**Background**

A maker of low-cost robot vacuums needs a drive wheel module for the left side of a 3 kg robot: a motor-driven wheel on a sprung arm, fitted at the factory and sold as a spare. We mould plastics and assemble small geared drives.

**Goals**

- 200,000 a year, at a factory cost of 5 US dollars or less, motor included.
- At least 0.25 m/s at a wheel torque of 0.15 N m, and 0.6 N m for a moment.
- 12 V supply for the drive, 4 W when running; 3.3 V for sensors.
- Cross door sills of 15 mm.
- Report travel and its direction in steps of 0.2 mm or finer.
- Run for 1,000 hours, no louder than the vacuum's fan (60 dB(A) at 1 m).
- Be exchanged as a unit, without soldering.

**Constraints**

- The wheel carries 13 N, 50 N for a moment, and 13 N sideways at the tread when the robot is shoved.
- Room with the wheel drawn in, free cable aside: 125 mm along the travel, 95 mm high, 55 mm across. Mass 170 g at most.
- The arm swings 22 degrees on the robot's 4 mm steel pin. With the wheel drawn in, the pin lies 70.3 mm behind the wheel's axis and 5.5 mm below it.
- The robot's spring hooks on 62.8 mm behind the axis and 32.5 mm above it, and pulls toward the wheel with 24 N.
- The robot's main board has a six-way header of 2.0 mm pitch.
- Floor dust, hair and carpet fibre surround the module.
- Our moulds open in a straight line, without side slides. No assembly step may wait for glue to cure.

---

**What the floor asks of the wheel**

I start with the sill. A wheel of radius r that climbs an edge of height h has its axis √(2rh − h²) behind that edge. For a wheel of 69.4 mm and a 15 mm sill this is 28.6 mm, so 13 N asks 0.37 N m. The edge meets the tread 55 degrees round from the bottom; on a 50 mm wheel it would be 66 degrees, which is much harder to grip. I take 69.4 mm over the lugs.

The spring agrees with the load: 24 N at 38 mm above the pin gives 0.91 N m, and 13 N at 70.3 mm gives the same. The hard case for the pivot is the shove. 13 N sideways at the tread, 76 mm from the pin, pries at the pivot with 0.99 N m.

**Staying within 55 mm across**

The obvious layout puts motor, gearbox and wheel in one line. With a flat motor that is 22.5 mm of motor, 9 mm of rear shaft for the sensor, 15 mm of gearbox and 16 mm of wheel: 62.5 mm, which doesn't fit. So the gearbox becomes the swing arm, with motor and wheel side by side on the same face. The depth falls to 46 mm over the motor's rear shaft and about 50 mm over the loop of leads.

The motor's cup is 37 mm across. At 54.6 mm from the wheel's axis it clears the tread by 1.4 mm, and that sets the arm's length. A separate arm with a gearbox screwed to it would also work, but it adds a moulding and its screws. The cost aim decides for one ABS case that holds the gearbox, motor cup, fender and both ears. ABS also shrinks far less in the mould than acetal, which helps the gear centres.

**0.6 N m from a small motor**

I buy a brushed 12 V motor, 33 mm across, with 6,300 rpm free and 15 mN m stalled. If the gears pass 70 %, 0.6 N m needs a ratio of at least 0.6 / (0.015 × 0.7) = 57. A worm would save gears, but at about 40 % it gives only 0.36 N m at a similar ratio. Two spur stages would need 7.7 to 1 each, and the last wheel would be 74 mm across, larger than the road wheel. Three stages would save a gear, but the last wheel grows from 25.6 to about 37.5 mm at its pitch circle and widens the arm. I accept four stages: 11:33, 13:38, 13:33 and 12:32, or 59.4 to 1.

Stalled, the wheel gets 15 mN m × 59.4 × 0.7 = 0.62 N m. At 0.15 N m the motor gives 3.6 mN m and turns at 4,790 rpm, so the wheel makes 81 rpm, or 0.29 m/s. The current is about 0.3 A, or 3.6 W.

The last mesh bears 0.6 N m / 12.8 mm = 47 N. On a 5 mm face of module 0.8, with a form factor near 0.32, that is 37 MPa at the root. Acetal bears it for a moment, and a pressure angle of 25 degrees gives these teeth broad roots. The second, third and output gears are acetal. The first mesh passes nearly 900 teeth a second, so noise is settled there: a 20 degree helix, a brass pinion, and a first gear in a hard polyester elastomer. Stalled, that gear's own pinion sees about 21 MPa at the root, to be checked against the grade's warm strength. Each plastic gear is one moulding. The compound gears run on hardened pins of 2 and 2.5 mm, pressed into the case and steadied by the cover.

**Carrying the wheel without play**

The axle runs in two oiled bronze bushes with their centres 13.9 mm apart. The wheel's middle hangs 6.9 mm beyond the lower one. At 50 N that bush takes 50 × 20.8 / 13.9 = 75 N, or 3.1 MPa on 6 × 4 mm. A sideways push bends the axle with 13 N × 34.7 mm = 0.45 N m, which with the wheel's steady 13 N is about 29 MPa where it thins to 5.57 mm, little for steel.

A flat and a screw would hold the wheel, but they add a piece and some lost motion. Instead the axle has two straight knurls. The output gear is pressed on one down to a collar, and the hub on the other until its floor meets the axle's end. The price is that the wheel isn't meant to come off again. The axle is cold-headed from wire; turned from 8 mm bar, about half the steel would become chips.

The hub is ABS, and the tyre is TPE moulded over it, locked by ten keys. The tread has two rows of 20 lugs, 2 mm high and half a pitch apart. The tyre's mould parts between the rows, so it needs no slides.

**Dust, and a pivot that gets shoved**

A disc on the case closes the open side of the wheel. Its lip runs 2.8 mm deep inside the hub's rim with a gap of 0.6 mm, and a felt ring lies under the lower bush. The fender stands 1.2 mm from the tyre's side, 1.1 mm with the end play taken up.

The pivot ear is a tube 14.7 mm long on a broad gusset that blends into the motor's cup. I estimate 17 MPa there under the sideways push, against about 40 at yield. The bore is 4.15 mm and straight for 11.5 mm, drafted beyond that. On a 4 mm pin the arm can lean 0.15 / 11.5, about 0.7 degrees each way, which is 1 mm at the wheel. A tighter bore would lean less, but risks binding. The spring's eye stands on a ribbed bracket; I estimate 6 MPa at its roots, a lasting load that is still to be compared with the creep data of the ABS.

The case draws along the axle's direction, and most of its walls have 1 degree of draft, or 0.6 where they are deep.

**Counting travel, and six wires that swing**

Steps of 0.2 mm on a tread of 218 mm need 1,090 edges a turn. At the wheel that would take a very fine disc; at the motor 19 edges a turn are enough. A 14-pole magnet on the rear shaft, read by two Hall latches, gives 28, or 1,662 a wheel turn. The board is soldered to the motor's tabs. The latches have 0.9 mm of air to the magnet. The magnet's hub stops on the motor's rear bearing after 0.5 mm, so a knock can't drive the disc into them. The disc has no cap in the model yet, and it can collect iron dust.

Six 26 AWG leads run from a keyed header on the board, round the cup and under a guard. Its beads leave 1.7 mm for two layers of 1 mm wire, so the guard takes the pull and not the solder. The free span beyond the sleeve takes up the swing.

**Putting it together and swapping it**

Felt, lower bush and pins go into the case. The motor, already carrying pinion, board and magnet, enters its cup from behind and gets two screws. The axle with its gear drops in between thrust washers, then the third, first and second gear, with grease. The cover brings the upper bush and takes four thread-forming screws. The wheel is pressed on while an anvil backs the axle through the cover's hole. The harness comes last. For an exchange, one unhooks the spring, pulls the plug and draws the pin.

**Check against the brief**

- Speed: met, 0.29 m/s, if the gears pass 70 %.
- 0.6 N m: not shown; the 0.62 rests on an assumed 70 %. The margin is thin, so it is to be tested. If the gears pass less than about 67 %, the ratio must rise.
- 12 V: met. 4 W: open, about 3.6 W by estimate. The motor's maker must state its free current; above about 0.09 A, another motor is needed. The sensors run on 3.3 V.
- 15 mm sill: the torque suffices; grip to be tested. At 55 degrees it asks a friction of 1.4, more than plain rubber gives, so the lugs must hook the edge or be cut deeper.
- Steps of travel: met, 0.13 mm, with direction.
- 1,000 hours and noise: to be tested, the motor's brushes and the first gear above all.
- Exchange without soldering: met.
- Wheel loads: met at the axle and its bushes; the hub's press fit, the case and its pivot ear are to be tested.
- Room: met, about 110 × 86 × 50 mm.
- Mass: met by estimate, about 150 g.
- Pin, spring and header: met in place and pitch; creep of the spring's bracket is open. The leads' life over 22 degrees of swing is to be tested.
- Dust and hair: to be tested; the bare magnet is the weak spot and needs a cap before release.
- Straight-opening moulds and no curing: met, except that the helical first gear has to turn as it leaves its cavity. The moulding shop must confirm that, or this gear and the brass pinion get straight teeth, cut for the same centres.
- Cost: not costed. Quotes at 200,000 a year, the motor's first, have to settle the 5 dollars. The single case, the headed axle and the pressed joints serve it.

design.py (build123d, millimetres) builds the pieces and their assembly, and ends with product, the parts list, where each made piece names the folder of its shop programs. Its other words: bodies: what moves as one, the first standing still; joins: how the copies of a body hold; joints: a tree, each at 0 in the pose drawn; holds_by: the pair that keeps a setting, or hand, or load; flexible: thin and springy; couples: gears, screws, belts and cables; cables: drawn only; order: each copy with the way it comes from, and how far; show: about six seconds of the product at work; stands: false if it is held, hung or bolted down; mounted: what a wall, door or bench holds; hosted: borne by the machine named in part_of; part_of: the larger machine; in_place: wound, tied or threaded where it sits; yearly: how many are made in a year; spec: the ratings, loads, sizes and flows of such a product; lead: screwed in along its way; drives: what moves each axis; tools: tool points with their payload. Part 1 of 2:

FILE: design.py
"""Left drive wheel module of a robot vacuum: a swing arm that is its own gearbox."""
import math

from build123d import *


# The arm's frame: origin on the axle in the cover's face, y along the arm, x toward the fender, z out of the cover.
AXLE_HEIGHT = 36.7
LEAN = 9
ARM = Pos(0, 0, AXLE_HEIGHT) * Rot(90, 0, 0) * Rot(0, 0, -LEAN)
AXLE = (0, 0)


def polar(centre, radius, angle):
    return centre[0] + radius * math.cos(math.radians(angle)), centre[1] + radius * math.sin(math.radians(angle))


def bearing(a, b):
    return math.degrees(math.atan2(b[1] - a[1], b[0] - a[0]))


# Both shells
DRAFT = 1
DEEP_DRAFT = 0.6
WALL = 2
SPLIT = -9  # seam between cover and case
ARM_ARCS = [(0, 0, 16.2), (13.2, 8.7, 14), (11, 46.2, 16.2), (4.3, 51, 11), (-12.9, 42.6, -8)]  # x, y, radius; negative is hollow
LIP_HEIGHT = 1.2
LIP_PLAY = 0.1
SCREWS = [((-1.4, 49.6), -4.4), ((22.6, 37.3), -4.4), ((-5.1, 17.2), -7.6), ((19.6, -1.3), -7.6)]  # place, level of the head's seat
SCREW_D, SCREW_LENGTH = 2.6, 8
SCREW_PILOT, SCREW_CLEAR, SCREW_BOSS, SEAT_THICK = 2.1, 2.9, 5.4, 1.4
BOSS_RELIEF_D = 5.7  # in the cover's wall, round the second screw's boss
COUNTERBORE, COUNTERBORE_WALL, SCREW_BULGE = 6, 1.1, 8.4
LEAD_IN, INSIDE_RADIUS = 0.3, 0.5
CRUSH_RIBS, CRUSH_RIB_D, CRUSH_RIB_HEIGHT = 6, 0.8, 0.1  # grip the bushes

# Cover
ROOF = 1.7
CROWN_FLAT = (4, 35)
CROWN_RADIUS = 62
COVER_EDGE, RIM_EDGE = 0.5, 0.3
AXLE_HOLE = 5.4
ROUND_BOSS_D, ROUND_BOSS_TOP = 11.8, 0.4
SMALL_BOSS_D, SMALL_BOSS_TOP = 4.8, 0.8
D_BOSS, D_BOSS_D, D_BOSS_FLAT, D_BOSS_TOP, D_BOSS_SLOPE = (10.1, 55), 10.4, 52.8, -2.2, 20
NOTCH_D = 4.8
PINION_ROOM_D, PINION_ROOM_TOP = 10.2, -2  # over the first gear's pinion
TIE_ANGLE, TIE_LENGTH = 164, 5.5  # from the third screw's boss to the wall
PIN_BOSS_WALL = 1.5

# Case
BACK = -15  # the gearbox's back and the dust disc's face
SKIN = 1.6
FLOOR = BACK + SKIN
DISC_D, DISC_BLEND = 55.6, 0.6
DISC_LIP, DISC_RIBS, DISC_RIB_ANGLE = -19, 6, 25
WELL_D = 53  # within it, the floors of gearbox and fender are the disc itself
MOTOR = (10.5, 53.6)
HOUSING_D, HOUSING_END = 37, -29.5
HOUSING_BEVEL = (69, 48)  # y where it starts, slope
PLATE = 1.8
BOSS_TIE, PAD_TIE = (3, 4.6), (4, 5.8)  # length and width of the webs that join the second screw's boss and the motor's two pads to their walls
EJECTOR_MARKS, EJECTOR_D, EJECTOR_DEPTH = [(-5.7, 54.3), (11, 66.2), (25.2, 60.1)], 4, 0.25
PIVOT, PIVOT_D, PIVOT_FRONT, PIVOT_END = (-5.5, 70.3), 7.4, -16.3, -31
PIVOT_BORE, PIVOT_LAND = 4.15, 11.5  # runs on the host's 4 mm pin; straight for this length, then drafted
PIVOT_MIDDLE = (PIVOT_FRONT + PIVOT_END) / 2
GUSSET_TOP, GUSSET_END, GUSSET_ROOTS, GUSSET_BLEND = -17.5, -29.2, (115, 164), 8  # the roots are angles round the cup
GUSSET_POCKETS = [[(-6.1, 65.6, 1.05), (-6.2, 63.5, 0.6)], [(-1.2, 69, 0.65), (-0.5, 69.6, 0.6)]]
GUSSET_POCKET_DEPTH = 4.8  # from both ends
SPRING_EAR, SPRING_EAR_D, SPRING_HOLE, SPRING_EAR_FRONT = (32.5, 62.8), 4.8, 2.2, -12.3
SPRING_TAB_ANGLE, SPRING_TAB_REACH, SPRING_TAB_WIDTH, SPRING_TAB_HOLE = 66, 4, 3.1, 1.2
BRACKET_NECK, BRACKET_ROOTS, BRACKET_BLEND, BRACKET_TOP, BRACKET_FLOOR = 3.4, (5, 31), 2.5, -10, -13
BRACKET_POCKETS = [((27.3, 61.6), (27.8, 60.3), (29.9, 61.3), (29.7, 62.4)), ((28.2, 59.2), (28.7, 57.4), (30.6, 59.6), (30.2, 60.2))]
BRACKET_BLADE_ANGLE, BRACKET_BLADE_RADIUS = 14, 20  # it ends over 4.2 from the hole, clear of the spring's loop
GUARD_SPAN, GUARD_RADIUS, GUARD_END = (57, 80), 21.8, -19.5
GRIP_ANGLES, GRIP_D, GRIP_GAP = (62, 70), 1, 1.7  # beads under the guard that pinch the six leads, in two layers
PEG_ANGLE, PEG_RADIUS = 59.5, 22.8
REST_ANGLE, REST_RADIUS = 41, 22  # a blade under the sleeve
GUARD_TIP_ANGLE, HOOK_ANGLES, HOOK_RADIUS, HOOK_END = 91, (96, 100.5), 21.7, -22
FENDER_CENTRE, FENDER_RADIUS, FENDER_FLAT, FENDER_LOW = (0, -1.3), 38.8, 36.1, -10.6
FENDER_SPAN, FENDER_RUN_OUT = (-40, 31), 21  # along y
SKIRTS, SKIRT_END = [(-56, -24), (24, 49)], -25.5  # angles from, to
SKIRT_TAPERS = [((-28, SKIRT_END), (-35, BACK - 2)), ((17, SKIRT_END), (24, -20.5))]  # y and level, from and to
APRON_SPAN, APRON_END = (26.8, 46.6), -22.5
FENDER_EDGE = ((14.3, -10), (21.2, -34))
FENDER_SPINE = ((21.3, -3.5), (29.3, -27.4))
FENDER_RAMP, FENDER_TIP = (-16.4, -19), -7.5  # along y; the level to which the fender's tip rises
FENDER_RIBS = [11.2, 7.7, 3.2, -1.4, -6, -10.3, -15.7, -21.2, -26.2]
FENDER_SHORT_RIB = FENDER_RIBS[4]  # ends at the spine, clear of the fourth screw's bulge
FENDER_WALL, RIB, BLADE_ROOT = 1.4, 1.15, 2.4

# Motor, 520 class, 12 V
MOTOR_FACE = -13.6
MOTOR_D, MOTOR_LENGTH, MOTOR_CAP = 33, 22.5, 2.5
MOTOR_BOSS_D, MOTOR_BOSS_HEIGHT = 6.5, 1.7
MOTOR_SHAFT_D, MOTOR_SHAFT_FRONT, MOTOR_SHAFT_REAR, MOTOR_KNURL_D = 2, 8.4, 9, 2.04  # the knurls are drawn at their mean size
MOTOR_SCREW_D, MOTOR_SCREW_LENGTH, MOTOR_SCREW_SPAN, MOTOR_SCREW_ANGLE, MOTOR_SCREW_SEAT = 2, 6, 27, 154, -9.8
MOTOR_SCREW_HEAD = 4
MOTOR_SCREWS = [polar(MOTOR, MOTOR_SCREW_SPAN / 2, MOTOR_SCREW_ANGLE + a) for a in (0, 180)]
MOTOR_TAB_SPAN, MOTOR_TAB, MOTOR_TAB_SEAT = 24, (0.4, 2, 3.4), 1.2

# Gear train, 59.4 to 1, greased: module, pinion's teeth, wheel's teeth, pinion's shift
STAGES = [(0.4, 11, 33, 0.3), (0.6, 13, 38, 0.3), (0.7, 13, 33, 0.3), (0.8, 12, 32, 0.2)]
HELIX = 20  # first stage only
PRESSURE_ANGLES = (20, 20, 20, 25)  # the last stage's broad roots bear the stalled motor
THINNING = 0.06  # each gear's half of the backlash
CENTRES = [m * (z1 + z2) / 2 / math.cos(math.radians(HELIX if k == 0 else 0)) for k, (m, z1, z2, _) in enumerate(STAGES)]
FIRST_ANGLE, SECOND_ANGLE = -86, -103  # from each shaft to the next
FIRST = polar(MOTOR, CENTRES[0], FIRST_ANGLE)
SECOND = polar(FIRST, CENTRES[1], SECOND_ANGLE)
SECOND_REACH = math.dist(AXLE, SECOND)
THIRD_ANGLE = bearing(AXLE, SECOND) - math.degrees(math.acos((CENTRES[3] ** 2 + SECOND_REACH**2 - CENTRES[2] ** 2) / (2 * CENTRES[3] * SECOND_REACH)))
THIRD = polar(AXLE, CENTRES[3], THIRD_ANGLE)
# Levels of each compound gear: its wheel's back, the step to its pinion, the pinion's end
FIRST_LEVELS = (-8.7, -5.7, -2.4)
SECOND_LEVELS = (-2.4, -5.2, -9.4)
THIRD_LEVELS = (-5.7, -9.1, -14.6)
OUTPUT_LEVELS = (-14.6, -9.6, -6)
PINION_FOOT, PINION_LENGTH, PINION_BORE = -9.2, 3.8, 2
END_PLAY, PIN_PLAY, GEAR_WEB, OUTPUT_HUB_D, OUTPUT_RIBS = 0.15, 0.15, 1.8, 10, 6
GATES, GATE_D, GATE_RADII = 3, 1.1, (4.4, 6.8, 7.2, 7.4)  # each gear's ring of pin gates, outside its thrust face
GATE_WELL_D, GATE_WELL_DEPTH, GATE_STUB = 2.8, 0.5, 0.45
PINS = [(FIRST, 2, 12, -12.7), (SECOND, 2, 12, -12.5), (THIRD, 2.5, 16, -18.5)]  # place, diameter, length, level of the foot
PIN_KNURL, PIN_KNURL_LENGTH, PIN_SOCKET_PLAY = 0.08, 2.6, 0.1  # the knurl's crests stand 0.2 over the pin; drawn at its mean size
PIN_BOSS_TOPS = [level - END_PLAY for level in (FIRST_LEVELS[0], SECOND_LEVELS[2], THIRD_LEVELS[2])]
PIN_SOCKET_MOUTHS = [level + END_PLAY for level in (FIRST_LEVELS[2], SECOND_LEVELS[0], THIRD_LEVELS[0])]

# Axle and its bearings
AXLE_D, JOURNAL_D, WHEEL_SEAT_D, AXLE_PLAY = 6, 5, 5.5, 0.05
AXLE_TOP, AXLE_END, AXLE_STEP, STEP_ANGLE = -1.4, -32, -21.2, 30
AXLE_KNURL = 0.07  # straight knurls of 0.5 pitch, whose crests stand 0.25 over the bores of gear and hub; drawn at their mean size
COLLAR_D, COLLAR_THICK, COLLAR_PLAY = 7.6, 1.2, 0.2
COLLAR_TOP = OUTPUT_LEVELS[0] + COLLAR_THICK
HUB_BOSS_TOP = -22.3
UPPER_BUSH, UPPER_BUSH_FOOT, UPPER_SEAT_MOUTH = (JOURNAL_D, 9, 4), -5.4, -4.5
LOWER_BUSH, LOWER_BUSH_FOOT = (AXLE_D, 10, 4), -19.3
FELT_BORE, FELT_D, FELT_THICK = 5, 9, 1.5
WASHER_THICK = 0.5
BOSS_END = -21.7

# Wheel
WHEEL_D, TYRE_ROOT_D, RIM_D, RIM_BORE = 69.4, 65.4, 60.2, 56.8
FENDER_GAP = 1.2  # from the fender's back to the tyre's side
WHEEL_FRONT, WHEEL_WIDTH = BACK - FENDER_GAP, 16
WHEEL_MIDDLE, WHEEL_BACK = WHEEL_FRONT - WHEEL_WIDTH / 2, WHEEL_FRONT - WHEEL_WIDTH
LUGS, LUG_TOP, LUG_FOOT = 20, 4.7, 7
HUB_WEB, HUB_RIBS, HUB_BOSS_D, HUB_FLOOR = 1.8, 6, 10.4, 1.5
HUB_ENTRY = 3  # the bore is drafted for this length, which starts the knurl square, then straight
RIM_KEYS, RIM_KEY_WIDTH, RIM_KEY_HEIGHT, RIM_KEY_MARGIN = 10, 2, 0.8, 2.2

# Encoder; the board's frame has x along its tab and z away from the motor
BOARD_D, BOARD_THICK, BOARD_HOLE, BOARD_SLOT = 29.6, 1.6, 7.2, (2.6, 1)
BOARD_ANGLE, BOARD_TAB_REACH, BOARD_TAB_WIDTH = 17, 24.5, 11
BOARD_LEVEL = MOTOR_FACE - MOTOR_LENGTH - MOTOR_TAB_SEAT
BOARD = Pos(*MOTOR, BOARD_LEVEL) * Rot(0, 0, BOARD_ANGLE) * Rot(180, 0, 0)
TAB_ANGLES = [BOARD_ANGLE - MOTOR_SCREW_ANGLE + a for a in (0, 180)]
LATCH_HEIGHT, LATCH_GAP = 1.1, 0.9  # the Hall latches' SOT-23 bodies, and the air between them and the magnet
MAGNET_D, MAGNET_THICK, MAGNET_GAP, MAGNET_BORE = 16, 2.5, LATCH_HEIGHT + LATCH_GAP, 2
MAGNET_HUB_D, MAGNET_HUB_GAP = 5, 0.5  # after a knock the hub meets the motor's bearing before the disc can meet the latches
MAGNET_HUB = MOTOR_TAB_SEAT + BOARD_THICK + MAGNET_GAP - MOTOR_BOSS_HEIGHT - MAGNET_HUB_GAP
WAYS, SOCKET_PITCH, SOCKET_ROW, SOCKET_PIN_D, SOCKET_HOLE_D = 6, 1.5, 18.6, 0.5, 0.7
SOCKET_PINS = [(SOCKET_ROW, SOCKET_PITCH * (k - (WAYS - 1) / 2)) for k in range(WAYS)]
SOCKET_SIZE, SOCKET_DEPTH, SOCKET_POST = (7, 10.8, 4.2), 3.5, 3
SOCKET_AXIS = BOARD_THICK + SOCKET_SIZE[2] / 2
BOARD_PLUG_SIZE, BOARD_PLUG_CAVITY = (8, 9.4, 3), (1.25, 1.7)
BOARD_PLUG = BOARD * Pos(BOARD_TAB_REACH - SOCKET_DEPTH, 0, SOCKET_AXIS)

# Harness
WIRE_D = 1  # 26 AWG with the thin insulation that contacts of 1.5 pitch take
SLEEVE_D, SLEEVE_BORE = 3.6, 3.1
PLUG_PITCH, PLUG_SIZE, PLUG_EARS = 2, (12.4, 9.6, 4.4), 16.2
PLUG_KEY, PLUG_KEY_SPAN = (0.9, 6.5, 0.7), 8  # two ribs under the nose
PLUG = Pos(58.9, 4, -28.5) * Rot(0, 0, 140) * Rot(22, 0, 0)
BUNDLE = [(48, 64.5, -38), (58, 63, -37), (64.2, 50, -34), (67.3, 33, -32), (66.2, 22, -31)]
BUNDLE_RADIUS, BUNDLE_LAY, BUNDLE_FREE = 1.3, 24, 24
WIRE_ANGLES = (210, 150, 270, 90, 330, 30)  # each way of the plugs, round the bundle
WIRE_FINISHES = ("#e6c832 plastic", "#e6c832 plastic", "white plastic", "white plastic", "#cc3340 plastic", "#cc3340 plastic")
LEAD_LOOP = [((45, 63, -42), (1, 0.1, -0.3), 0), ((50, 67.5, -45.5), (0, 1, -0.5), 0), ((43.5, 72, -47), (-1, 0.1, 0.1), -15), ((31, 70.5, -41), (-1, 0, 0.6), -50)]  # place, heading, twist
LEAD_DESCENT, LEAD_BEND, LEAD_LEVELS = 87, 5.2, (-35, -16.7)  # the angle at which they run along the cup; their levels behind it and under the guard
SLEEVE = [(26, 69.5, -16.8), (30, 71, -18), (34.6, 71, -21.5), (37.3, 68.8, -26.5), (38.4, 66, -31.5)]
SWING = 22  # 27 mm at the wheel


def belt(arcs, level=0, inset=0):
    """An outline that runs anticlockwise round a row of arcs, on their common tangents."""
    arcs = [(x, y, r - inset) for x, y, r in arcs]
    normals = [bearing(a, b) - math.degrees(math.acos((a[2] - b[2]) / math.dist(a[:2], b[:2]))) for a, b in zip(arcs, arcs[1:] + arcs[:1])]
    with BuildSketch(Plane.XY.offset(level)) as outline:
        with BuildLine():
            for k, arc in enumerate(arcs):
                after, start, end = arcs[(k + 1) % len(arcs)], normals[k - 1], normals[k]
                turn = (end - start) % 360 if arc[2] > 0 else -((start - end) % 360)
                ThreePointArc(*(polar(arc, arc[2], a) for a in (start, start + turn / 2, end)))
                Line(polar(arc, arc[2], end), polar(after, after[2], end))
        make_face()
    return outline.sketch


def strip(a, b, width, level):
    with BuildSketch(Plane.XY.offset(level)) as outline:
        with Locations(a):
            Rectangle(math.dist(a, b), width, rotation=bearing(a, b), align=(Align.MIN, Align.CENTER))
    return outline.sketch


def blade(root, tip, level):
    """A rib that thickens toward its root."""
    across = bearing(root, tip) + 90
    with BuildSketch(Plane.XY.offset(level)) as outline:
        Polygon(polar(root, -BLADE_ROOT / 2, across), polar(tip, -RIB / 2, across), polar(tip, RIB / 2, across), polar(root, BLADE_ROOT / 2, across), align=None)
    return outline.sketch


def sector(centre, inner, outer, start, end, level):
    with BuildSketch(Plane.XY.offset(level)) as outline:
        with Locations(centre):
            Circle(outer)
            Circle(inner, mode=Mode.SUBTRACT)
        Polygon(centre, polar(centre, 2 * outer, start), polar(centre, 2 * outer, end), align=None, mode=Mode.INTERSECT)
    return outline.sketch


def draw(outline, to, draft=DRAFT, mode=Mode.ADD):
    """Extrudes an outline up or down to a level, narrowing by its draft."""
    level = outline.face().center().Z
    with BuildPart() as prism:
        extrude(outline, abs(to - level), taper=draft)
        if to < level:
            mirror(about=Plane.XY.offset(level), mode=Mode.REPLACE)
    add(prism.part, mode=mode)


def cone(at, d0, z0, d1, z1, mode=Mode.ADD):
    """A round boss or hole between two diameters at two levels."""
    (z0, d0), (z1, d1) = sorted([(z0, d0), (z1, d1)])
    with Locations((*at, (z0 + z1) / 2)):
        return Cylinder(d0 / 2, z1 - z0, mode=mode) if d0 == d1 else Cone(d0 / 2, d1 / 2, z1 - z0, mode=mode)


def post(at, d, root, tip, draft=DRAFT, mode=Mode.ADD):
    return cone(at, d, root, d - 2 * abs(tip - root) * math.tan(math.radians(draft)), tip, mode)


def bore(at, d, mouth, floor, lead_in=LEAD_IN, draft=0, mode=Mode.SUBTRACT):
    """A hole from its mouth to its floor, with a chamfer at the mouth."""
    post(at, d, mouth, floor, draft, mode)
    if lead_in:
        cone(at, d + 2 * lead_in, mouth, d - 0.1 * draft, mouth + math.copysign(lead_in, floor - mouth), mode)


def bush_seat(d, mouth, floor, mode=Mode.SUBTRACT):
    """A bore round the axle that narrows to the bush's size, with straight crush ribs that start behind its chamfer."""
    inward = math.copysign(LEAD_IN, floor - mouth)
    with BuildPart() as seat:
        bore(AXLE, d + 2 * abs(floor - mouth) * math.tan(math.radians(DEEP_DRAFT)), mouth, floor, draft=DEEP_DRAFT, mode=Mode.ADD)
        for k in range(CRUSH_RIBS):
            at = polar(AXLE, (d + CRUSH_RIB_D) / 2 - CRUSH_RIB_HEIGHT, 360 * (k + 0.5) / CRUSH_RIBS)
            cone(at, CRUSH_RIB_D, floor, CRUSH_RIB_D, mouth + 3 * inward, Mode.SUBTRACT)
            cone(at, CRUSH_RIB_D, mouth + 3 * inward, CRUSH_RIB_D / 2, mouth + inward, Mode.SUBTRACT)
    add(seat.part, mode=mode)


def crown(drop=0):
    """The cover's side view: flat in the middle, curving down at both ends."""
    radius, (low, high) = CROWN_RADIUS - drop, CROWN_FLAT
    with BuildSketch(Plane.YZ) as outline:
        with BuildLine():
            nose = CenterArc((high, -CROWN_RADIUS), radius, 90, -40)
            tail = CenterArc((low, -CROWN_RADIUS), radius, 90, 40)
            Line(nose @ 0, tail @ 0)
            Line(nose @ 1, tail @ 1)
        make_face()
    return outline.sketch


def crown_edges(shell):
    """Where a shell's walls meet its crown."""
    sides = [edge for face in shell.faces() if abs(face.normal_at().Z) < 0.1 for edge in face.edges()]
    return [edge for edge in sides if edge.bounding_box().min.Z > SPLIT + 0.01]


def d_boss(inset, top):
    with BuildPart() as boss:
        cone(D_BOSS, D_BOSS_D - 2 * inset, top, D_BOSS_D - 2 * inset + 2 * (top - SPLIT) * math.tan(math.radians(D_BOSS_SLOPE)), SPLIT)
        split(bisect_by=Plane((0, D_BOSS_FLAT - inset, top), z_dir=(0, 1, -0.5)))
        draw(belt(ARM_ARCS, SPLIT, COVER_EDGE + 0.2 + inset), 0, mode=Mode.INTERSECT)
    return boss.part


def cover_room():
    # What is hollow under the cover
    with BuildPart() as room:
        draw(belt(ARM_ARCS, SPLIT, WALL), 0)
        extrude(crown(ROOF), 50, both=True, mode=Mode.INTERSECT)
        fillet(crown_edges(room), INSIDE_RADIUS)
        add(d_boss(ROOF, D_BOSS_TOP - ROOF))  # over the motor's pinion
        post(FIRST, PINION_ROOM_D, SPLIT, PINION_ROOM_TOP)
        cone(MOTOR_SCREWS[0], NOTCH_D + 2 * WALL, SPLIT, NOTCH_D + 2 * WALL + 0.3, 0, Mode.SUBTRACT)
        for at, seat in SCREWS:
            post(at, COUNTERBORE + 2 * COUNTERBORE_WALL, 0, seat - SEAT_THICK, mode=Mode.SUBTRACT)
        draw(strip(SCREWS[2][0], polar(SCREWS[2][0], TIE_LENGTH, TIE_ANGLE), COUNTERBORE, 0), SPLIT, mode=Mode.SUBTRACT)
        post(AXLE, UPPER_BUSH[1] + 2 * SKIN, 0, UPPER_SEAT_MOUTH, mode=Mode.SUBTRACT)
        for (at, d, _, _), mouth in zip(PINS, PIN_SOCKET_MOUTHS):
            post(at, d + 2 * PIN_BOSS_WALL, 0, mouth, mode=Mode.SUBTRACT)
    return room.part


def lip_outline(inset, play=0):
    """The seam's outline, set in; it stops at the two low screw seats."""
    with BuildSketch() as outline:
        add(belt(ARM_ARCS, 0, inset))
        with Locations(MOTOR_SCREWS[0]):
            Circle(NOTCH_D / 2 + inset, mode=Mode.SUBTRACT)
        with Locations(*(at for at, _ in SCREWS[2:])):
            Circle(SCREW_BULGE / 2 + play, mode=Mode.SUBTRACT)
    return outline.sketch


def make_cover():
    with BuildPart() as cover:
        draw(belt(ARM_ARCS, SPLIT), 1)
        post(SCREWS[3][0], SCREW_BULGE, SPLIT, 1)
        extrude(crown(), 50, both=True, mode=Mode.INTERSECT)
        fillet(crown_edges(cover), COVER_EDGE)
        cone(MOTOR_SCREWS[0], NOTCH_D, SPLIT, NOTCH_D + 0.3, 0, Mode.SUBTRACT)
        # The bosses that make room for the pinion and for two of the pins
        add(d_boss(0, D_BOSS_TOP))
        for at, d, top in ((FIRST, ROUND_BOSS_D, ROUND_BOSS_TOP), (SECOND, SMALL_BOSS_D, SMALL_BOSS_TOP)):
            post(at, d + 0.4, -3, top, 4)
            fillet(cover.edges().group_by(Axis.Z)[-1], COVER_EDGE)
        add(cover_room(), mode=Mode.SUBTRACT)
        # Rebate for the case's lip
        with BuildSketch(Plane.XY.offset(SPLIT)):
            add(lip_outline(WALL / 2 - LIP_PLAY / 2))
        extrude(amount=LIP_HEIGHT + LIP_PLAY, mode=Mode.SUBTRACT)
        # Relief for the case's boss that stands against the wall
        at, seat = SCREWS[1]
        post(at, BOSS_RELIEF_D, SPLIT, seat - SEAT_THICK, mode=Mode.SUBTRACT)
        for at, seat in SCREWS:
            post(at, COUNTERBORE, 0.5, seat, mode=Mode.SUBTRACT)
            fillet(cover.edges(Select.LAST).filter_by(lambda edge: edge.bounding_box().min.Z > seat + 1), RIM_EDGE)
            bore(at, SCREW_CLEAR, seat, seat - SEAT_THICK, 0)
        bore(AXLE, AXLE_HOLE, 1, UPPER_SEAT_MOUTH, 0)
        bush_seat(UPPER_BUSH[1], UPPER_SEAT_MOUTH, UPPER_BUSH_FOOT + UPPER_BUSH[2])
        for (at, d, length, foot), mouth in zip(PINS, PIN_SOCKET_MOUTHS):
            bore(at, d + PIN_SOCKET_PLAY, mouth, foot + length + END_PLAY)
    return cover.part


def fender_outline(edge, level, inset=0):
    """What lies between a slanting edge, the flat outer side and the arc round the wheel."""
    with BuildSketch(Plane.XY.offset(level)) as outline:
        with Locations(FENDER_CENTRE):
            Circle(FENDER_RADIUS - inset)
        a, b = (polar(p, inset, bearing(*edge) + 90) for p in edge)
        Polygon(a, polar(b, 5, bearing(a, b)), *((FENDER_FLAT - inset, y) for y in FENDER_SPAN), (a[0], FENDER_SPAN[1]), align=None, mode=Mode.INTERSECT)
    return outline.sketch


def fender():
    """A ribbed tray beside the wheel, with two skirts over the tread."""
    along = bearing(*FENDER_SPINE)
    spine = [polar(polar(p, reach, along), FENDER_WALL / 2, along + 90) for p, reach in zip(FENDER_SPINE, (-1, 1))]
    with BuildPart() as pockets:
        draw(fender_outline(FENDER_EDGE, FENDER_TIP, FENDER_WALL), BACK)
        with BuildPart(mode=Mode.SUBTRACT):  # the floor stands higher over the tyre
            cone(AXLE, 2 * FENDER_RADIUS, BACK, 2 * FENDER_RADIUS, FLOOR)
            post(AXLE, WELL_D, SPLIT, BACK, mode=Mode.SUBTRACT)
        for y in FENDER_RIBS:
            start = spine[0][0] + (y - spine[0][1]) / math.tan(math.radians(along)) if y == FENDER_SHORT_RIB else 0
            draw(strip((start, y), (FENDER_RADIUS, y), RIB, BACK), SPLIT, DEEP_DRAFT, Mode.SUBTRACT)
        draw(strip(*spine, FENDER_WALL, BACK), FENDER_TIP, mode=Mode.SUBTRACT)
    with BuildPart() as tray:
        draw(fender_outline(FENDER_EDGE, BACK), FENDER_LOW)
        draw(fender_outline(FENDER_SPINE, BACK), FENDER_TIP)
        with BuildSketch(Plane.YZ):  # the walls ramp down from the tip, and run out toward the motor
            foot, crest = FENDER_RAMP
            Polygon((crest, FENDER_TIP), (foot, SPLIT), (FENDER_RIBS[0] + 1, SPLIT), (FENDER_RUN_OUT, FLOOR), (FENDER_RADIUS, FLOOR), (FENDER_RADIUS, FENDER_TIP), align=None)
        extrude(amount=FENDER_RADIUS, mode=Mode.SUBTRACT)
        for span in SKIRTS:
            draw(sector(FENDER_CENTRE, FENDER_RADIUS - SKIN, FENDER_RADIUS, *span, BACK), SKIRT_END)
        with BuildSketch(Plane.YZ):  # the skirts taper toward the tip and toward the apron
            (start, end), (rise, top) = SKIRT_TAPERS
            Polygon(end, (end[0], SKIRT_END), start, align=None)
            Polygon(rise, (FENDER_SPAN[1], SKIRT_END), (FENDER_SPAN[1], top[1]), top, align=None)
        extrude(amount=FENDER_RADIUS, mode=Mode.SUBTRACT)
        x = ARM_ARCS[1][0] + ARM_ARCS[1][2] - SKIN / 2
        draw(strip(*((x, y) for y in APRON_SPAN), SKIN, BACK), APRON_END)  # apron from the skirt to the motor's cup
        add(pockets.part, mode=Mode.SUBTRACT)
    return tray.part


def housing_bevel(inset=0):
    start, slope = HOUSING_BEVEL
    normal = Vector(0, math.sin(math.radians(slope)), math.cos(math.radians(slope)))
    return Plane(Vector(0, start, SPLIT) - normal * inset, z_dir=normal)


def gusset(ear, d, roots, blend, level, to):
    """What carries an ear: two flanks from its rim to the cup's wall, blended into the wall."""
    radius = HOUSING_D / 2 - 0.2
    feet = [polar(MOTOR, radius, angle) for angle in roots]
    heads = [polar(ear, d / 2, bearing(ear, foot) + side * math.degrees(math.acos(d / 2 / math.dist(ear, foot)))) for foot, side in zip(feet, (1, -1))]
    with BuildPart() as web:
        with BuildSketch(Plane.XY.offset(level)) as outline:
            Polygon(MOTOR, feet[0], *heads, feet[1], align=None)
            with Locations(MOTOR):
                Circle(radius)
            fillet([min(outline.vertices(), key=lambda v: math.dist((v.X, v.Y), foot)) for foot in feet], blend)
            Polygon(MOTOR, polar(MOTOR, 3 * radius, roots[0] - 15), polar(MOTOR, 3 * radius, roots[1] + 15), align=None, mode=Mode.INTERSECT)
        extrude(amount=to - level)
        draft(web.faces() - web.faces().filter_by(Plane.XY), Plane((0, 0, level), z_dir=(0, 0, to - level)), DEEP_DRAFT)
    return web.part


def pivot_ear():
    """A tube on a broad gusset, which spreads a side push on the wheel over the cup's wall."""
    with BuildPart() as ear:
        add(gusset(PIVOT, PIVOT_D - 0.3, GUSSET_ROOTS, GUSSET_BLEND, GUSSET_TOP, GUSSET_END))
        for arcs in GUSSET_POCKETS:
            draw(belt(arcs, GUSSET_TOP), GUSSET_TOP - GUSSET_POCKET_DEPTH, mode=Mode.SUBTRACT)
            draw(belt(arcs, GUSSET_END), GUSSET_END + GUSSET_POCKET_DEPTH, mode=Mode.SUBTRACT)
        post(PIVOT, PIVOT_D, GUSSET_TOP, PIVOT_FRONT)
        post(PIVOT, PIVOT_D, GUSSET_TOP, PIVOT_END, DEEP_DRAFT)
        land_end = PIVOT_FRONT - PIVOT_LAND
        bore(PIVOT, PIVOT_BORE, PIVOT_FRONT, land_end)
        bore(PIVOT, PIVOT_BORE + 2 * (land_end - PIVOT_END) * math.tan(math.radians(DEEP_DRAFT)), PIVOT_END, land_end, draft=DEEP_DRAFT)
    return ear.part


def spring_ear():
    """An eye and its tab on a bracket of three ribs, which rise toward the cup's face. The side that the spring pulls toward is free."""
    radius, reach = HOUSING_D / 2, math.dist(MOTOR, SPRING_EAR)
    with BuildPart() as ear:
        add(gusset(SPRING_EAR, BRACKET_NECK, BRACKET_ROOTS, BRACKET_BLEND, BACK, BRACKET_TOP))
        cone(SPRING_EAR, SPRING_EAR_D - 0.6, SPRING_EAR_FRONT - 0.2, 2 * (reach - radius + 0.6), BRACKET_TOP + 0.1, Mode.SUBTRACT)
        for corners in BRACKET_POCKETS:
            with BuildSketch(Plane.XY.offset(BRACKET_TOP), mode=Mode.PRIVATE) as pocket:
                Polygon(*corners, align=None)
            draw(pocket.sketch, BRACKET_FLOOR, mode=Mode.SUBTRACT)
        post(SPRING_EAR, SPRING_EAR_D, BACK, SPRING_EAR_FRONT)
        draw(strip(SPRING_EAR, polar(SPRING_EAR, SPRING_TAB_REACH + 1.6, SPRING_TAB_ANGLE), SPRING_TAB_WIDTH, BACK), SPRING_EAR_FRONT - 0.6)
        draw(blade(*(polar(MOTOR, r, BRACKET_BLADE_ANGLE) for r in (radius - 1, BRACKET_BLADE_RADIUS)), BACK), HOUSING_END + 0.5, DEEP_DRAFT)
        bore(SPRING_EAR, SPRING_HOLE, SPRING_EAR_FRONT, BACK, 0)
        bore(polar(SPRING_EAR, SPRING_TAB_REACH, SPRING_TAB_ANGLE), SPRING_TAB_HOLE, SPRING_EAR_FRONT, BACK, 0)
    return ear.part


def motor_housing():
    """The motor's cup with the pivot ear, the spring ear and the guides of the leads."""
    radius = HOUSING_D / 2
    with BuildPart() as cup:
        post(MOTOR, HOUSING_D, BACK, SPLIT)
        split(bisect_by=housing_bevel(), keep=Keep.BOTTOM)
        post(MOTOR, HOUSING_D, BACK, HOUSING_END, DEEP_DRAFT)
        add([pivot_ear(), spring_ear()])
        # Guard over the leads with its end peg, the hook beside which they come forward, and the sleeve's rest
        draw(sector(MOTOR, radius - 1, GUARD_RADIUS, *GUARD_SPAN, BACK), FLOOR)
        draw(sector(MOTOR, GUARD_RADIUS - RIB, GUARD_RADIUS, GUARD_SPAN[0], GUARD_TIP_ANGLE, BACK), GUARD_END, DEEP_DRAFT)
        draw(blade(polar(MOTOR, GUARD_RADIUS - RIB / 2, PEG_ANGLE), polar(MOTOR, PEG_RADIUS, PEG_ANGLE), BACK), GUARD_END + 0.5, DEEP_DRAFT)
        draw(blade(polar(MOTOR, radius - 1, HOOK_ANGLES[0]), polar(MOTOR, HOOK_RADIUS, HOOK_ANGLES[1]), BACK), HOOK_END, DEEP_DRAFT)
        draw(blade(polar(MOTOR, radius - 1, REST_ANGLE), polar(MOTOR, REST_RADIUS, REST_ANGLE), BACK), HOOK_END, DEEP_DRAFT)
        for angle in GRIP_ANGLES:
            at = polar(MOTOR, radius + GRIP_GAP + GRIP_D / 2, angle)
            cone(at, GRIP_D + 0.1, BACK, GRIP_D, GUARD_END + 1)
            cone(at, GRIP_D, GUARD_END + 1, GRIP_D / 4, GUARD_END + 0.2)
    return cup.part


def motor_room():
    # The cup's inside, with the pads that the motor seats on
    with BuildPart() as room:
        post(MOTOR, MOTOR_D + 0.8, HOUSING_END, SPLIT - PLATE, DEEP_DRAFT)
        cone(MOTOR, MOTOR_D + 0.8 + 2 * LEAD_IN, HOUSING_END, MOTOR_D + 0.7, HOUSING_END + LEAD_IN)
        split(bisect_by=housing_bevel(SKIN), keep=Keep.BOTTOM)
        for at, d in ((MOTOR, MOTOR_BOSS_D + 3), (FIRST, 4.6), (SCREWS[0][0], SCREW_BOSS), *((at, 6.8) for at in MOTOR_SCREWS)):
            post(at, d, SPLIT - PLATE, MOTOR_FACE, mode=Mode.SUBTRACT)
        for at in MOTOR_SCREWS:
            draw(strip(at, polar(at, PAD_TIE[0], bearing(MOTOR, at)), PAD_TIE[1], SPLIT - PLATE), MOTOR_FACE, mode=Mode.SUBTRACT)
    return room.part


def gear_room():
    # The gearbox's inside, deeper behind the dust disc
    with BuildPart() as room:
        draw(belt(ARM_ARCS, SPLIT, WALL), FLOOR)
        post(AXLE, WELL_D, SPLIT, BACK)
        draw(belt(ARM_ARCS, SPLIT, WALL), BACK, mode=Mode.INTERSECT)
        post(MOTOR, HOUSING_D, BACK, SPLIT, mode=Mode.SUBTRACT)
    return room.part


def dust_disc():
    # Its lip runs inside the hub's rim as a labyrinth
    with BuildPart() as disc:
        post(AXLE, DISC_D, BACK, DISC_LIP)
        post(AXLE, DISC_D - 2 * FENDER_WALL, DISC_LIP, BACK - SKIN, mode=Mode.SUBTRACT)
        post(AXLE, LOWER_BUSH[1] + 3.8, BACK - SKIN, BOSS_END)
        for k in range(DISC_RIBS):
            ends = (polar(AXLE, r, DISC_RIB_ANGLE + 360 * k / DISC_RIBS) for r in (LOWER_BUSH[1] / 2 + 1, DISC_D / 2 - 1))
            draw(strip(*ends, RIB, BACK - SKIN), DISC_LIP + 0.4, DEEP_DRAFT)
        for at, seat in SCREWS[2:]:
            post(at, SCREW_BOSS, BACK - SKIN, seat - SCREW_LENGTH - 1.8)
        post(THIRD, SCREW_BOSS, BACK - SKIN, PINS[2][3] - 1.2)
    return disc.part


def gearbox():
    """The lower half of the gearbox, with the lip and bosses that the cover hides."""
    spread = (SPLIT - BACK) * math.tan(math.radians(DRAFT))
    with BuildPart() as box:
        draw(belt(ARM_ARCS, BACK, -spread), SPLIT)
        with BuildPart() as blend:  # where the wall stands on the dust disc
            cone(AXLE, 3 * DISC_D, BACK - 1, 3 * DISC_D, BACK)
            draw(belt(ARM_ARCS, BACK, -spread), FLOOR)
            fillet(blend.faces().filter_by(Plane.XY).sort_by(Axis.Z)[1].inner_wires()[0].edges(), DISC_BLEND)
            cone(AXLE, WELL_D - 1, BACK, WELL_D - 1, FLOOR, Mode.INTERSECT)
        post(SCREWS[3][0], SCREW_BULGE + 2 * spread, BACK, SPLIT)
        add(gear_room(), mode=Mode.SUBTRACT)
        with BuildSketch(Plane.XY.offset(SPLIT)):  # lip
            add(lip_outline(WALL / 2 + LIP_PLAY / 2, LIP_PLAY))
            add(lip_outline(WALL, LIP_PLAY), mode=Mode.SUBTRACT)
        extrude(amount=LIP_HEIGHT)
        for (at, seat), root in zip(SCREWS, (SPLIT, FLOOR, BACK, BACK)):
            post(at, SCREW_BOSS, root, seat - SEAT_THICK)
        draw(strip(SCREWS[1][0], polar(SCREWS[1][0], BOSS_TIE[0], 0), BOSS_TIE[1], FLOOR), SPLIT + LIP_HEIGHT)
        for (at, d, _, _), root, top in zip(PINS, (SPLIT, FLOOR, BACK), PIN_BOSS_TOPS):
            post(at, d + 2 * PIN_BOSS_WALL, root, top)
    return box.part


def case_holes():
    with BuildPart() as holes:
        for k, (at, seat) in enumerate(SCREWS):
            bore(at, SCREW_PILOT, seat - SEAT_THICK, MOTOR_FACE if k == 0 else seat - SCREW_LENGTH - 0.6, draft=DEEP_DRAFT, mode=Mode.ADD)
        for (at, d, _, foot), top in zip(PINS, PIN_BOSS_TOPS):
            bore(at, d, top, foot, mode=Mode.ADD)
        # Seats of the bush and the felt ring
        bush_seat(LOWER_BUSH[1], BACK, LOWER_BUSH_FOOT, Mode.ADD)
        bore(AXLE, FELT_D, LOWER_BUSH_FOOT, LOWER_BUSH_FOOT - FELT_THICK, 0, 2, mode=Mode.ADD)
        bore(AXLE, AXLE_D + 0.6, BACK, BOSS_END, 0, mode=Mode.ADD)
        # The motor's pilot and screws
        bore(MOTOR, MOTOR_BOSS_D + 0.1, MOTOR_FACE, SPLIT, mode=Mode.ADD)
        for at in MOTOR_SCREWS:
            bore(at, MOTOR_SCREW_HEAD + 0.4, SPLIT, MOTOR_SCREW_SEAT, 0, mode=Mode.ADD)
            bore(at, MOTOR_SCREW_D + 0.3, SPLIT, MOTOR_FACE, 0, mode=Mode.ADD)
        with BuildSketch(Plane.XY.offset(SPLIT)):
            with Locations(*EJECTOR_MARKS):
                Circle(EJECTOR_D / 2)
            add(belt(ARM_ARCS, 0, WALL / 4), mode=Mode.SUBTRACT)
        extrude(amount=-EJECTOR_DEPTH)
    return holes.part


def make_case():
    with BuildPart() as case:
        add(fender())
        add(gear_room(), mode=Mode.SUBTRACT)
        add([gearbox(), motor_housing(), dust_disc()])
        add([motor_room(), case_holes()], mode=Mode.SUBTRACT)
    return case.part


def make_hub():
    inside = WHEEL_BACK + HUB_WEB
    keys_top = WHEEL_FRONT - RIM_KEY_MARGIN
    with BuildPart() as hub:
        post(AXLE, RIM_D, keys_top, WHEEL_FRONT)
        post(AXLE, RIM_D, keys_top, WHEEL_BACK, DEEP_DRAFT)
        # Keys that lock the tyre
        for k in range(RIM_KEYS):
            ends = (polar(AXLE, RIM_D / 2 + r, 360 * k / RIM_KEYS) for r in (-1, RIM_KEY_HEIGHT))
            draw(strip(*ends, RIM_KEY_WIDTH, keys_top), WHEEL_BACK + RIM_KEY_MARGIN, DEEP_DRAFT)
        post(AXLE, RIM_BORE, WHEEL_FRONT, inside, DEEP_DRAFT, Mode.SUBTRACT)
        fillet(hub.edges().filter_by_position(Axis.Z, inside - 0.01, inside + 0.01), 0.8)
        # The boss is pressed on the axle's knurl until its floor meets the axle's end
        post(AXLE, HUB_BOSS_D, inside, HUB_BOSS_TOP)
        fillet(hub.edges(Select.LAST).group_by(Axis.Z)[0].filter_by(lambda edge: edge.radius < HUB_BOSS_D), INSIDE_RADIUS)
        for k in range(HUB_RIBS):
            ends = (polar(AXLE, r, 360 * (k + 0.5) / HUB_RIBS) for r in (HUB_BOSS_D / 2 - 1, RIM_BORE / 2 + 0.5))
            draw(strip(*ends, RIB, inside), HUB_BOSS_TOP - 1, DEEP_DRAFT)
        post(AXLE, HUB_BOSS_D, WHEEL_BACK, AXLE_END - HUB_FLOOR, 15)  # caps the axle's end and takes the press's ram
        fillet(hub.edges().group_by(Axis.Z)[0], INSIDE_RADIUS)
        entry_end = HUB_BOSS_TOP - HUB_ENTRY
        bore(AXLE, WHEEL_SEAT_D + 2 * HUB_ENTRY * math.tan(math.radians(DEEP_DRAFT)), HUB_BOSS_TOP, entry_end, 0.5, DEEP_DRAFT)
        bore(AXLE, WHEEL_SEAT_D, entry_end, AXLE_END, 0)
    return hub.part


def make_tyre():
    middle, top, root = WHEEL_MIDDLE, WHEEL_D / 2, TYRE_ROOT_D / 2
    with BuildPart() as tyre:
        for row, side in enumerate((WHEEL_FRONT, WHEEL_BACK)):
            with BuildSketch(Plane.XY.offset(middle)) as tread:
                with PolarLocations(0, LUGS, start_angle=row * 180 / LUGS):
                    Polygon((root - 0.4, -LUG_FOOT / 2), (top + 0.2, -LUG_TOP / 2 + 0.1), (top + 0.2, LUG_TOP / 2 - 0.1), (root - 0.4, LUG_FOOT / 2), align=None)
                Circle(root)
                Circle(top, mode=Mode.INTERSECT)
                fillet(tread.vertices(), 0.6)
            extrude(amount=side - middle)
        # The tread's shoulders fall away to each side
        with BuildSketch(Plane.XZ):
            Polygon((0, WHEEL_BACK), (top - 1.2, WHEEL_BACK), (top + 0.3, WHEEL_BACK + 1), (top + 0.3, WHEEL_FRONT - 1), (top - 1.2, WHEEL_FRONT), (0, WHEEL_FRONT), align=None)
        revolve(axis=Axis.Z, mode=Mode.INTERSECT)
        cone(AXLE, RIM_D - 2, WHEEL_FRONT, RIM_D - 2, WHEEL_BACK, Mode.SUBTRACT)
        add(make_hub(), mode=Mode.SUBTRACT)
    return tyre.part


def pitch_radius(stage, count):
    return STAGES[stage][0] * count / 2 / math.cos(math.radians(HELIX if stage == 0 else 0))


def gear_sizes(stage, wheel):
    """Module, teeth, shift, and the radii of pitch circle, tips and roots."""
    module, count, shift = STAGES[stage][0], STAGES[stage][2 if wheel else 1], STAGES[stage][3] * (-1 if wheel else 1)
    pitch = pitch_radius(stage, count)
    return module, count, shift, pitch, pitch + module * (1 + shift), pitch - module * (1.25 - shift)


def teeth(stage, wheel, level=0):
    """Involute teeth with round roots; the first tooth lies on x."""
    module, count, shift, pitch, tip, root = gear_sizes(stage, wheel)
    transverse, slope = 2 * pitch / count, math.tan(math.radians(PRESSURE_ANGLES[stage]))
    base = pitch * math.cos(math.atan(slope * transverse / module))
    thickness = transverse * (math.pi / 2 + 2 * shift * slope) - THINNING

    def involute(radius):
        angle = math.acos(min(base / radius, 1))
        return math.tan(angle) - angle

    def half(radius):
        return math.degrees(thickness / (2 * pitch) + involute(pitch) - involute(radius))

    foot = root + 0.25 * module
    radii = [foot + (tip - foot) * k / 6 for k in range(7)]
    with BuildLine() as tooth:
        for side in (-1, 1):
            Spline([polar(AXLE, r, side * half(r)) for r in radii])
        ThreePointArc(*(polar(AXLE, tip, side * half(tip)) for side in (-1, 0, 1)))
        ThreePointArc(polar(AXLE, foot, half(foot)), polar(AXLE, root, 180 / count), polar(AXLE, foot, 360 / count - half(foot)))
    with BuildSketch(Plane.XY.offset(level)) as outline:
        make_face([edge.rotate(Axis.Z, 360 * k / count) for k in range(count) for edge in tooth.edges()])
    return outline.sketch


def twist(wheel, height):
    """Degrees that the first stage's teeth wind over a height: the pinion right-handed, its wheel left-handed."""
    return math.degrees(height * math.tan(math.radians(HELIX)) / gear_sizes(0, wheel)[3]) * (-1 if wheel else 1)


def helical(wheel, height):
    add(Solid.extrude_linear_with_rotation(teeth(0, wheel).face(), (0, 0, 0), (0, 0, height), twist(wheel, height)))


def make_pinion():
    with BuildPart() as pinion:
        helical(False, PINION_LENGTH)
        bore(AXLE, PINION_BORE, PINION_LENGTH, 0, 0.15)
    return pinion.part


def coring(hub_d, root, face):
    """The hollow between a wheel's hub and its rim."""
    with BuildPart() as hollow:
        post(AXLE, 2 * root - 2 * GEAR_WEB, face, GEAR_WEB)
        post(AXLE, hub_d, GEAR_WEB, face, mode=Mode.SUBTRACT)
        fillet(hollow.edges().group_by(Axis.Z)[0], INSIDE_RADIUS)
    return hollow.part


def gates(stage):
    return [polar(AXLE, GATE_RADII[stage], 360 * (k + 0.25) / GATES) for k in range(GATES)]


def gate_wells(stage):
    """What is left of each gate stays below the gear's back."""
    for at in gates(stage):
        post(at, GATE_WELL_D, 0, GATE_WELL_DEPTH, 20, Mode.SUBTRACT)
        post(at, GATE_D + 0.1, GATE_WELL_DEPTH, GATE_WELL_DEPTH - GATE_STUB, 5)


def compound_gear(stage, levels):
    """The wheel of one stage with the pinion of the next on its face; it runs on a pin."""
    face, height = (abs(level - levels[0]) for level in levels[1:])
    with BuildPart() as gear:
        if stage > 0:
            draw(teeth(stage, True), face, 0)
            add(coring(2 * gear_sizes(stage + 1, False)[4] + 0.6, gear_sizes(stage, True)[5], face), mode=Mode.SUBTRACT)
        else:
            helical(True, face)
        draw(teeth(stage + 1, False, face), height, 0)
        for mouth in (0, height):
            bore(AXLE, PINS[stage][1] + PIN_PLAY, mouth, height / 2, 0.2)
        gate_wells(stage)
    return gear.part


def make_first_gear():
    return compound_gear(0, FIRST_LEVELS)


def make_second_gear():
    return compound_gear(1, SECOND_LEVELS)


def make_third_gear():
    return compound_gear(2, THIRD_LEVELS)


def make_output_gear():
    face, height = (level - OUTPUT_LEVELS[0] for level in OUTPUT_LEVELS[1:])
    root = gear_sizes(3, True)[5]
    with BuildPart() as gear:
        draw(teeth(3, True), face, 0)
        post(AXLE, OUTPUT_HUB_D, GEAR_WEB, height)
        add(coring(OUTPUT_HUB_D, root, face), mode=Mode.SUBTRACT)
        for k in range(OUTPUT_RIBS):
            draw(strip(*(polar(AXLE, r, 360 * k / OUTPUT_RIBS) for r in (OUTPUT_HUB_D / 2 - 0.8, root - GEAR_WEB + 0.7)), 1.2, GEAR_WEB), face - 0.4)
        # Pressed on the axle's knurl, down to the collar
        bore(AXLE, COLLAR_D + COLLAR_PLAY, 0, COLLAR_THICK)
        bore(AXLE, AXLE_D, COLLAR_THICK, height)
        gate_wells(3)
    return gear.part

def axle_outline(stock=0):
    """Radii and levels from the cover's end: journal, the gear's knurl, collar, journal, the wheel's knurl. stock is left on the journals for grinding."""
    upper, lower = ((d - AXLE_PLAY) / 2 + stock for d in (JOURNAL_D, AXLE_D))
    gear, wheel = ((d + AXLE_KNURL) / 2 for d in (AXLE_D, WHEEL_SEAT_D))
    slope, shoulder, back = math.tan(math.radians(STEP_ANGLE)), OUTPUT_LEVELS[2], OUTPUT_LEVELS[0]
    return [
        (0, AXLE_TOP), (upper - LEAD_IN, AXLE_TOP), (upper, AXLE_TOP - LEAD_IN), (upper, shoulder), (gear, shoulder - (gear - upper) / slope),
        (gear, COLLAR_TOP), (COLLAR_D / 2, COLLAR_TOP), (COLLAR_D / 2, back), (lower, back),
        (lower, AXLE_STEP), (wheel, AXLE_STEP - (lower - wheel) / slope), (wheel, AXLE_END + LEAD_IN / slope), (wheel - LEAD_IN, AXLE_END), (0, AXLE_END),
    ]


def make_axle():
    with BuildPart() as axle:
        with BuildSketch(Plane.XZ):
            Polygon(*axle_outline(), align=None)
        revolve(axis=Axis.Z)
    return axle.part


def make_board():
    with BuildPart() as board:
        with BuildSketch() as outline:
            Circle(BOARD_D / 2)
            Rectangle(BOARD_TAB_REACH, BOARD_TAB_WIDTH, align=(Align.MIN, Align.CENTER))
            fillet(outline.vertices().filter_by(lambda v: abs(v.Y) > 1), 1)
            Circle(BOARD_HOLE / 2, mode=Mode.SUBTRACT)
            for angle in TAB_ANGLES:
                with Locations(polar(AXLE, MOTOR_TAB_SPAN / 2, angle)):
                    SlotOverall(*BOARD_SLOT, rotation=angle + 90, mode=Mode.SUBTRACT)
            with Locations(*SOCKET_PINS):
                Circle(SOCKET_HOLE_D / 2, mode=Mode.SUBTRACT)
        extrude(amount=BOARD_THICK)
    return board.part


# Bought parts
def make_motor():
    with BuildPart() as motor:
        cone(AXLE, MOTOR_D, 0, MOTOR_D, MOTOR_CAP - MOTOR_LENGTH)
        fillet(motor.edges().group_by(Axis.Z)[-1], 0.9)
        cone(AXLE, MOTOR_D - 1, MOTOR_CAP - MOTOR_LENGTH, MOTOR_D - 1, -MOTOR_LENGTH)
        cone(AXLE, MOTOR_BOSS_D, MOTOR_BOSS_HEIGHT, MOTOR_BOSS_D, -MOTOR_LENGTH - MOTOR_BOSS_HEIGHT)
        with Locations(*((side * MOTOR_TAB_SPAN / 2, 0, -MOTOR_LENGTH) for side in (1, -1))):
            Box(3, 4.5, 2 * MOTOR_TAB_SEAT)
            Box(*MOTOR_TAB, align=(Align.CENTER, Align.CENTER, Align.MAX))
        for side in (1, -1):
            bore((side * MOTOR_SCREW_SPAN / 2, 0), MOTOR_SCREW_D, 0, -4, 0)
        Hole(MOTOR_SHAFT_D / 2 + 0.02)
    return motor.part


def steel_pin(d, low, high):
    with BuildPart() as pin:
        cone(AXLE, d, low, d, high)
        chamfer(pin.edges().filter_by(GeomType.CIRCLE), 0.2)
    return pin.part


def make_motor_shaft():
    with BuildPart() as shaft:
        add(steel_pin(MOTOR_SHAFT_D, -MOTOR_LENGTH - MOTOR_SHAFT_REAR, MOTOR_SHAFT_FRONT))
        cone(AXLE, MOTOR_KNURL_D, PINION_FOOT - MOTOR_FACE, MOTOR_KNURL_D, MOTOR_SHAFT_FRONT - 0.4)  # knurled under the pinion
        cone(AXLE, MOTOR_KNURL_D, -MOTOR_LENGTH - MOTOR_BOSS_HEIGHT - MAGNET_HUB_GAP, MOTOR_KNURL_D, 0.4 - MOTOR_LENGTH - MOTOR_SHAFT_REAR)  # and under the magnet
    return shaft.part


def gear_pin(d, length):
    with BuildPart() as pin:
        add(steel_pin(d, 0, length))
        cone(AXLE, d + PIN_KNURL, LEAD_IN, d + PIN_KNURL, PIN_KNURL_LENGTH)
    return pin.part


def make_short_pin():
    return gear_pin(*PINS[0][1:3])


def make_long_pin():
    return gear_pin(*PINS[2][1:3])


def ring(inside, outside, height, edge=0):
    with BuildPart() as part:
        cone(AXLE, outside, 0, outside, height)
        Hole(inside / 2)
        if edge:
            chamfer(part.edges().filter_by(GeomType.CIRCLE), edge)
    return part.part


def make_upper_bush():
    return ring(*UPPER_BUSH, 0.2)


def make_lower_bush():
    return ring(*LOWER_BUSH, 0.2)


def make_upper_washer():
    return ring(JOURNAL_D + 0.2, 9, WASHER_THICK)


def make_lower_washer():
    return ring(AXLE_D + 0.2, 9.5, WASHER_THICK)


def make_felt_ring():
    return ring(FELT_BORE, FELT_D, FELT_THICK)


def make_magnet():
    with BuildPart() as magnet:
        cone(AXLE, MAGNET_D, 0, MAGNET_D, MAGNET_THICK)
        cone(AXLE, MAGNET_HUB_D, 0, MAGNET_HUB_D, -MAGNET_HUB)
        bore(AXLE, MAGNET_BORE, -MAGNET_HUB, MAGNET_THICK, 0.2)
    return magnet.part


def pan_screw(d, length, head_d, head_height, point):
    """A pan head with a cross recess; the shank points down."""
    with BuildPart() as screw:
        cone(AXLE, head_d, 0, head_d, head_height)
        fillet(screw.edges().group_by(Axis.Z)[-1], 0.5 * head_height)
        cone(AXLE, d, 0, d, point - length)
        cone(AXLE, d, point - length, d - 0.85 * point, -length)
        for plane in (Plane.XZ, Plane.YZ):
            with BuildSketch(plane):
                Polygon((-0.3 * head_d, head_height), (-0.1 * head_d, 0.3 * head_height), (0.1 * head_d, 0.3 * head_height), (0.3 * head_d, head_height), align=None)
            extrude(amount=0.07 * head_d, both=True, mode=Mode.SUBTRACT)
    return screw.part


def make_cover_screw():
    return pan_screw(SCREW_D, SCREW_LENGTH, 4.9, 2.16, 2.1)


def make_motor_screw():
    return pan_screw(MOTOR_SCREW_D, MOTOR_SCREW_LENGTH, MOTOR_SCREW_HEAD, 1.6, 0.3)


def make_socket_pin():
    """It rises from the board and turns into the header's mouth."""
    with BuildPart() as pin:
        cone(AXLE, SOCKET_PIN_D, -0.8, SOCKET_PIN_D, SOCKET_AXIS)
        with Locations((-SOCKET_PIN_D / 2 - 0.1, 0, SOCKET_AXIS)):
            Box(BOARD_TAB_REACH - SOCKET_DEPTH + SOCKET_POST - SOCKET_ROW + SOCKET_PIN_D / 2 + 0.1, SOCKET_PIN_D + 0.1, SOCKET_PIN_D, align=(Align.MIN, Align.CENTER, Align.CENTER))
    return pin.part


def make_socket():
    """Right-angle header, 1.5 pitch, in the board's frame."""
    with BuildPart() as socket:
        with Locations((BOARD_TAB_REACH, 0, SOCKET_AXIS)):
            Box(*SOCKET_SIZE, align=(Align.MAX, Align.CENTER, Align.CENTER))
            Box(SOCKET_DEPTH, BOARD_PLUG_SIZE[1] - 0.03, BOARD_PLUG_SIZE[2] - 0.03, align=(Align.MAX, Align.CENTER, Align.CENTER), mode=Mode.SUBTRACT)
            with Locations((0, 0, BOARD_PLUG_SIZE[2] / 2)):  # keyway
                Box(SOCKET_DEPTH, 1.6, 2, align=(Align.MAX, Align.CENTER, Align.CENTER), mode=Mode.SUBTRACT)
        with Locations(*SOCKET_PINS):
            add(make_socket_pin(), mode=Mode.SUBTRACT)
    return socket.part


def make_board_plug():
    length, _, height = BOARD_PLUG_SIZE
    with BuildPart() as plug:
        Box(*BOARD_PLUG_SIZE, align=(Align.MIN, Align.CENTER, Align.CENTER))
        with Locations((0, 0, height / 2)):  # key
            Box(length, 1.4, 1, align=(Align.MIN, Align.CENTER, Align.CENTER))
        with Locations(*((length, y, 0) for _, y in SOCKET_PINS)):  # a wire and its crimp meet each of the header's pins
            Box(length - SOCKET_POST, *BOARD_PLUG_CAVITY, align=(Align.MAX, Align.CENTER, Align.CENTER), mode=Mode.SUBTRACT)
            Box(length, SOCKET_PIN_D + 0.2, SOCKET_PIN_D + 0.2, align=(Align.MAX, Align.CENTER, Align.CENTER), mode=Mode.SUBTRACT)
    return plug.part


def make_sleeve():
    """Shrunk on the six leads where they leave the arm."""
    with BuildPart() as sleeve:
        with BuildLine() as path:
            Spline(SLEEVE)
        with BuildSketch(Plane(path.line @ 0, z_dir=path.line % 0)):
            Circle(SLEEVE_D / 2)
            Circle(SLEEVE_BORE / 2, mode=Mode.SUBTRACT)
        sweep()
    return sleeve.part


def make_host_plug():
    """Six-way crimp housing, 2.0 pitch: the wires enter at y = 0, two ears give a grip, and two ribs let it in one way only."""
    width, length, height = PLUG_SIZE
    with BuildPart() as plug:
        with BuildSketch():
            with BuildLine():
                Polyline((0, 0), (width / 2, 0), (width / 2, 2.6), (PLUG_EARS / 2, 2.4), (PLUG_EARS / 2, 3.8), (width / 2, 5.8), (width / 2, length), (0, length))
                mirror(about=Plane.YZ)
            make_face()
        extrude(amount=height / 2, both=True)
        with Locations((0, length, height / 2)):  # the nose is thinner
            Box(PLUG_EARS, 9, 1.2, mode=Mode.SUBTRACT)
        with Locations((0, length, -height / 2)), GridLocations(PLUG_KEY_SPAN, 0, 2, 1):
            Box(*PLUG_KEY, align=(Align.CENTER, Align.MAX, Align.MAX))
        chamfer(plug.edges().group_by(Axis.Z)[0].group_by(Axis.Y)[-1], LEAD_IN)
        for y, z, size in ((0, 0, (1.5, 7, 2)), (length, -0.3, (1.1, 4, 1.6)), (length - 2.6, height / 2 - 0.6, (1.1, 2.8, 1.2))):  # wire ways, mouths, lance windows
            with Locations((0, y, z)), GridLocations(PLUG_PITCH, 0, WAYS, 1):
                Box(*size, mode=Mode.SUBTRACT)
    return plug.part


def meshing(stage, wheel_at, wheel_turn, pinion_at):
    """How far a pinion is turned to mesh with its wheel."""
    _, small, large, _ = STAGES[stage]
    line = bearing(wheel_at, pinion_at)
    return (line + 180 - (180 - large * (line - wheel_turn)) / small) % (360 / small)


THIRD_TURN = meshing(3, AXLE, 0, THIRD)
SECOND_TURN = meshing(2, THIRD, THIRD_TURN, SECOND)
FIRST_TURN = meshing(1, SECOND, SECOND_TURN, FIRST)
PINION_TURN = meshing(0, FIRST, FIRST_TURN, MOTOR) - twist(False, FIRST_LEVELS[0] - PINION_FOOT)
FLIP = Rot(180, 0, 0)


def on_arm(at, level, turn=0):
    return ARM * Pos(*at, level) * Rot(0, 0, turn)


def spot(*point):
    return list((ARM * Pos(*point)).position)


def way(*direction):
    return list(Vector(spot(*direction)) - Vector(spot(0, 0, 0)))


def station(body, point, direction):
    return [body, spot(*point), way(*Vector(direction).normalized())]


def strand(place, body, centre, along, across, radius=WIRE_D, flat=False, lay=0):
    """One wire's station in the bundle of six, which is round, or lies flat in two layers."""
    along, angle = Vector(along).normalized(), math.radians(WIRE_ANGLES[place])
    across = (Vector(across) - along * along.dot(Vector(across))).normalized()
    u, v = (round(math.cos(angle)), math.copysign(0.5, math.sin(angle))) if flat else (math.cos(angle), math.sin(angle))
    out = (across * u + along.cross(across) * v) * radius
    return station(body, Vector(centre) + out, along + along.cross(out) * lay)


def in_plug(body, frame, mouth, end, outward):
    mouth, end = ((frame * Pos(*point)).position for point in (mouth, end))
    return [station(body, point, mouth - end if outward else end - mouth) for point in ((end, mouth) if outward else (mouth, end))]


def round_cup(angle, level, sense=1):
    """A place against the cup's wall, the heading round it, and the way out from it."""
    return (*polar(MOTOR, HOUSING_D / 2 + WIRE_D + 0.05, angle), level), (*polar(AXLE, sense, angle + 90), 0), Vector(*polar(AXLE, 1, angle), 0)
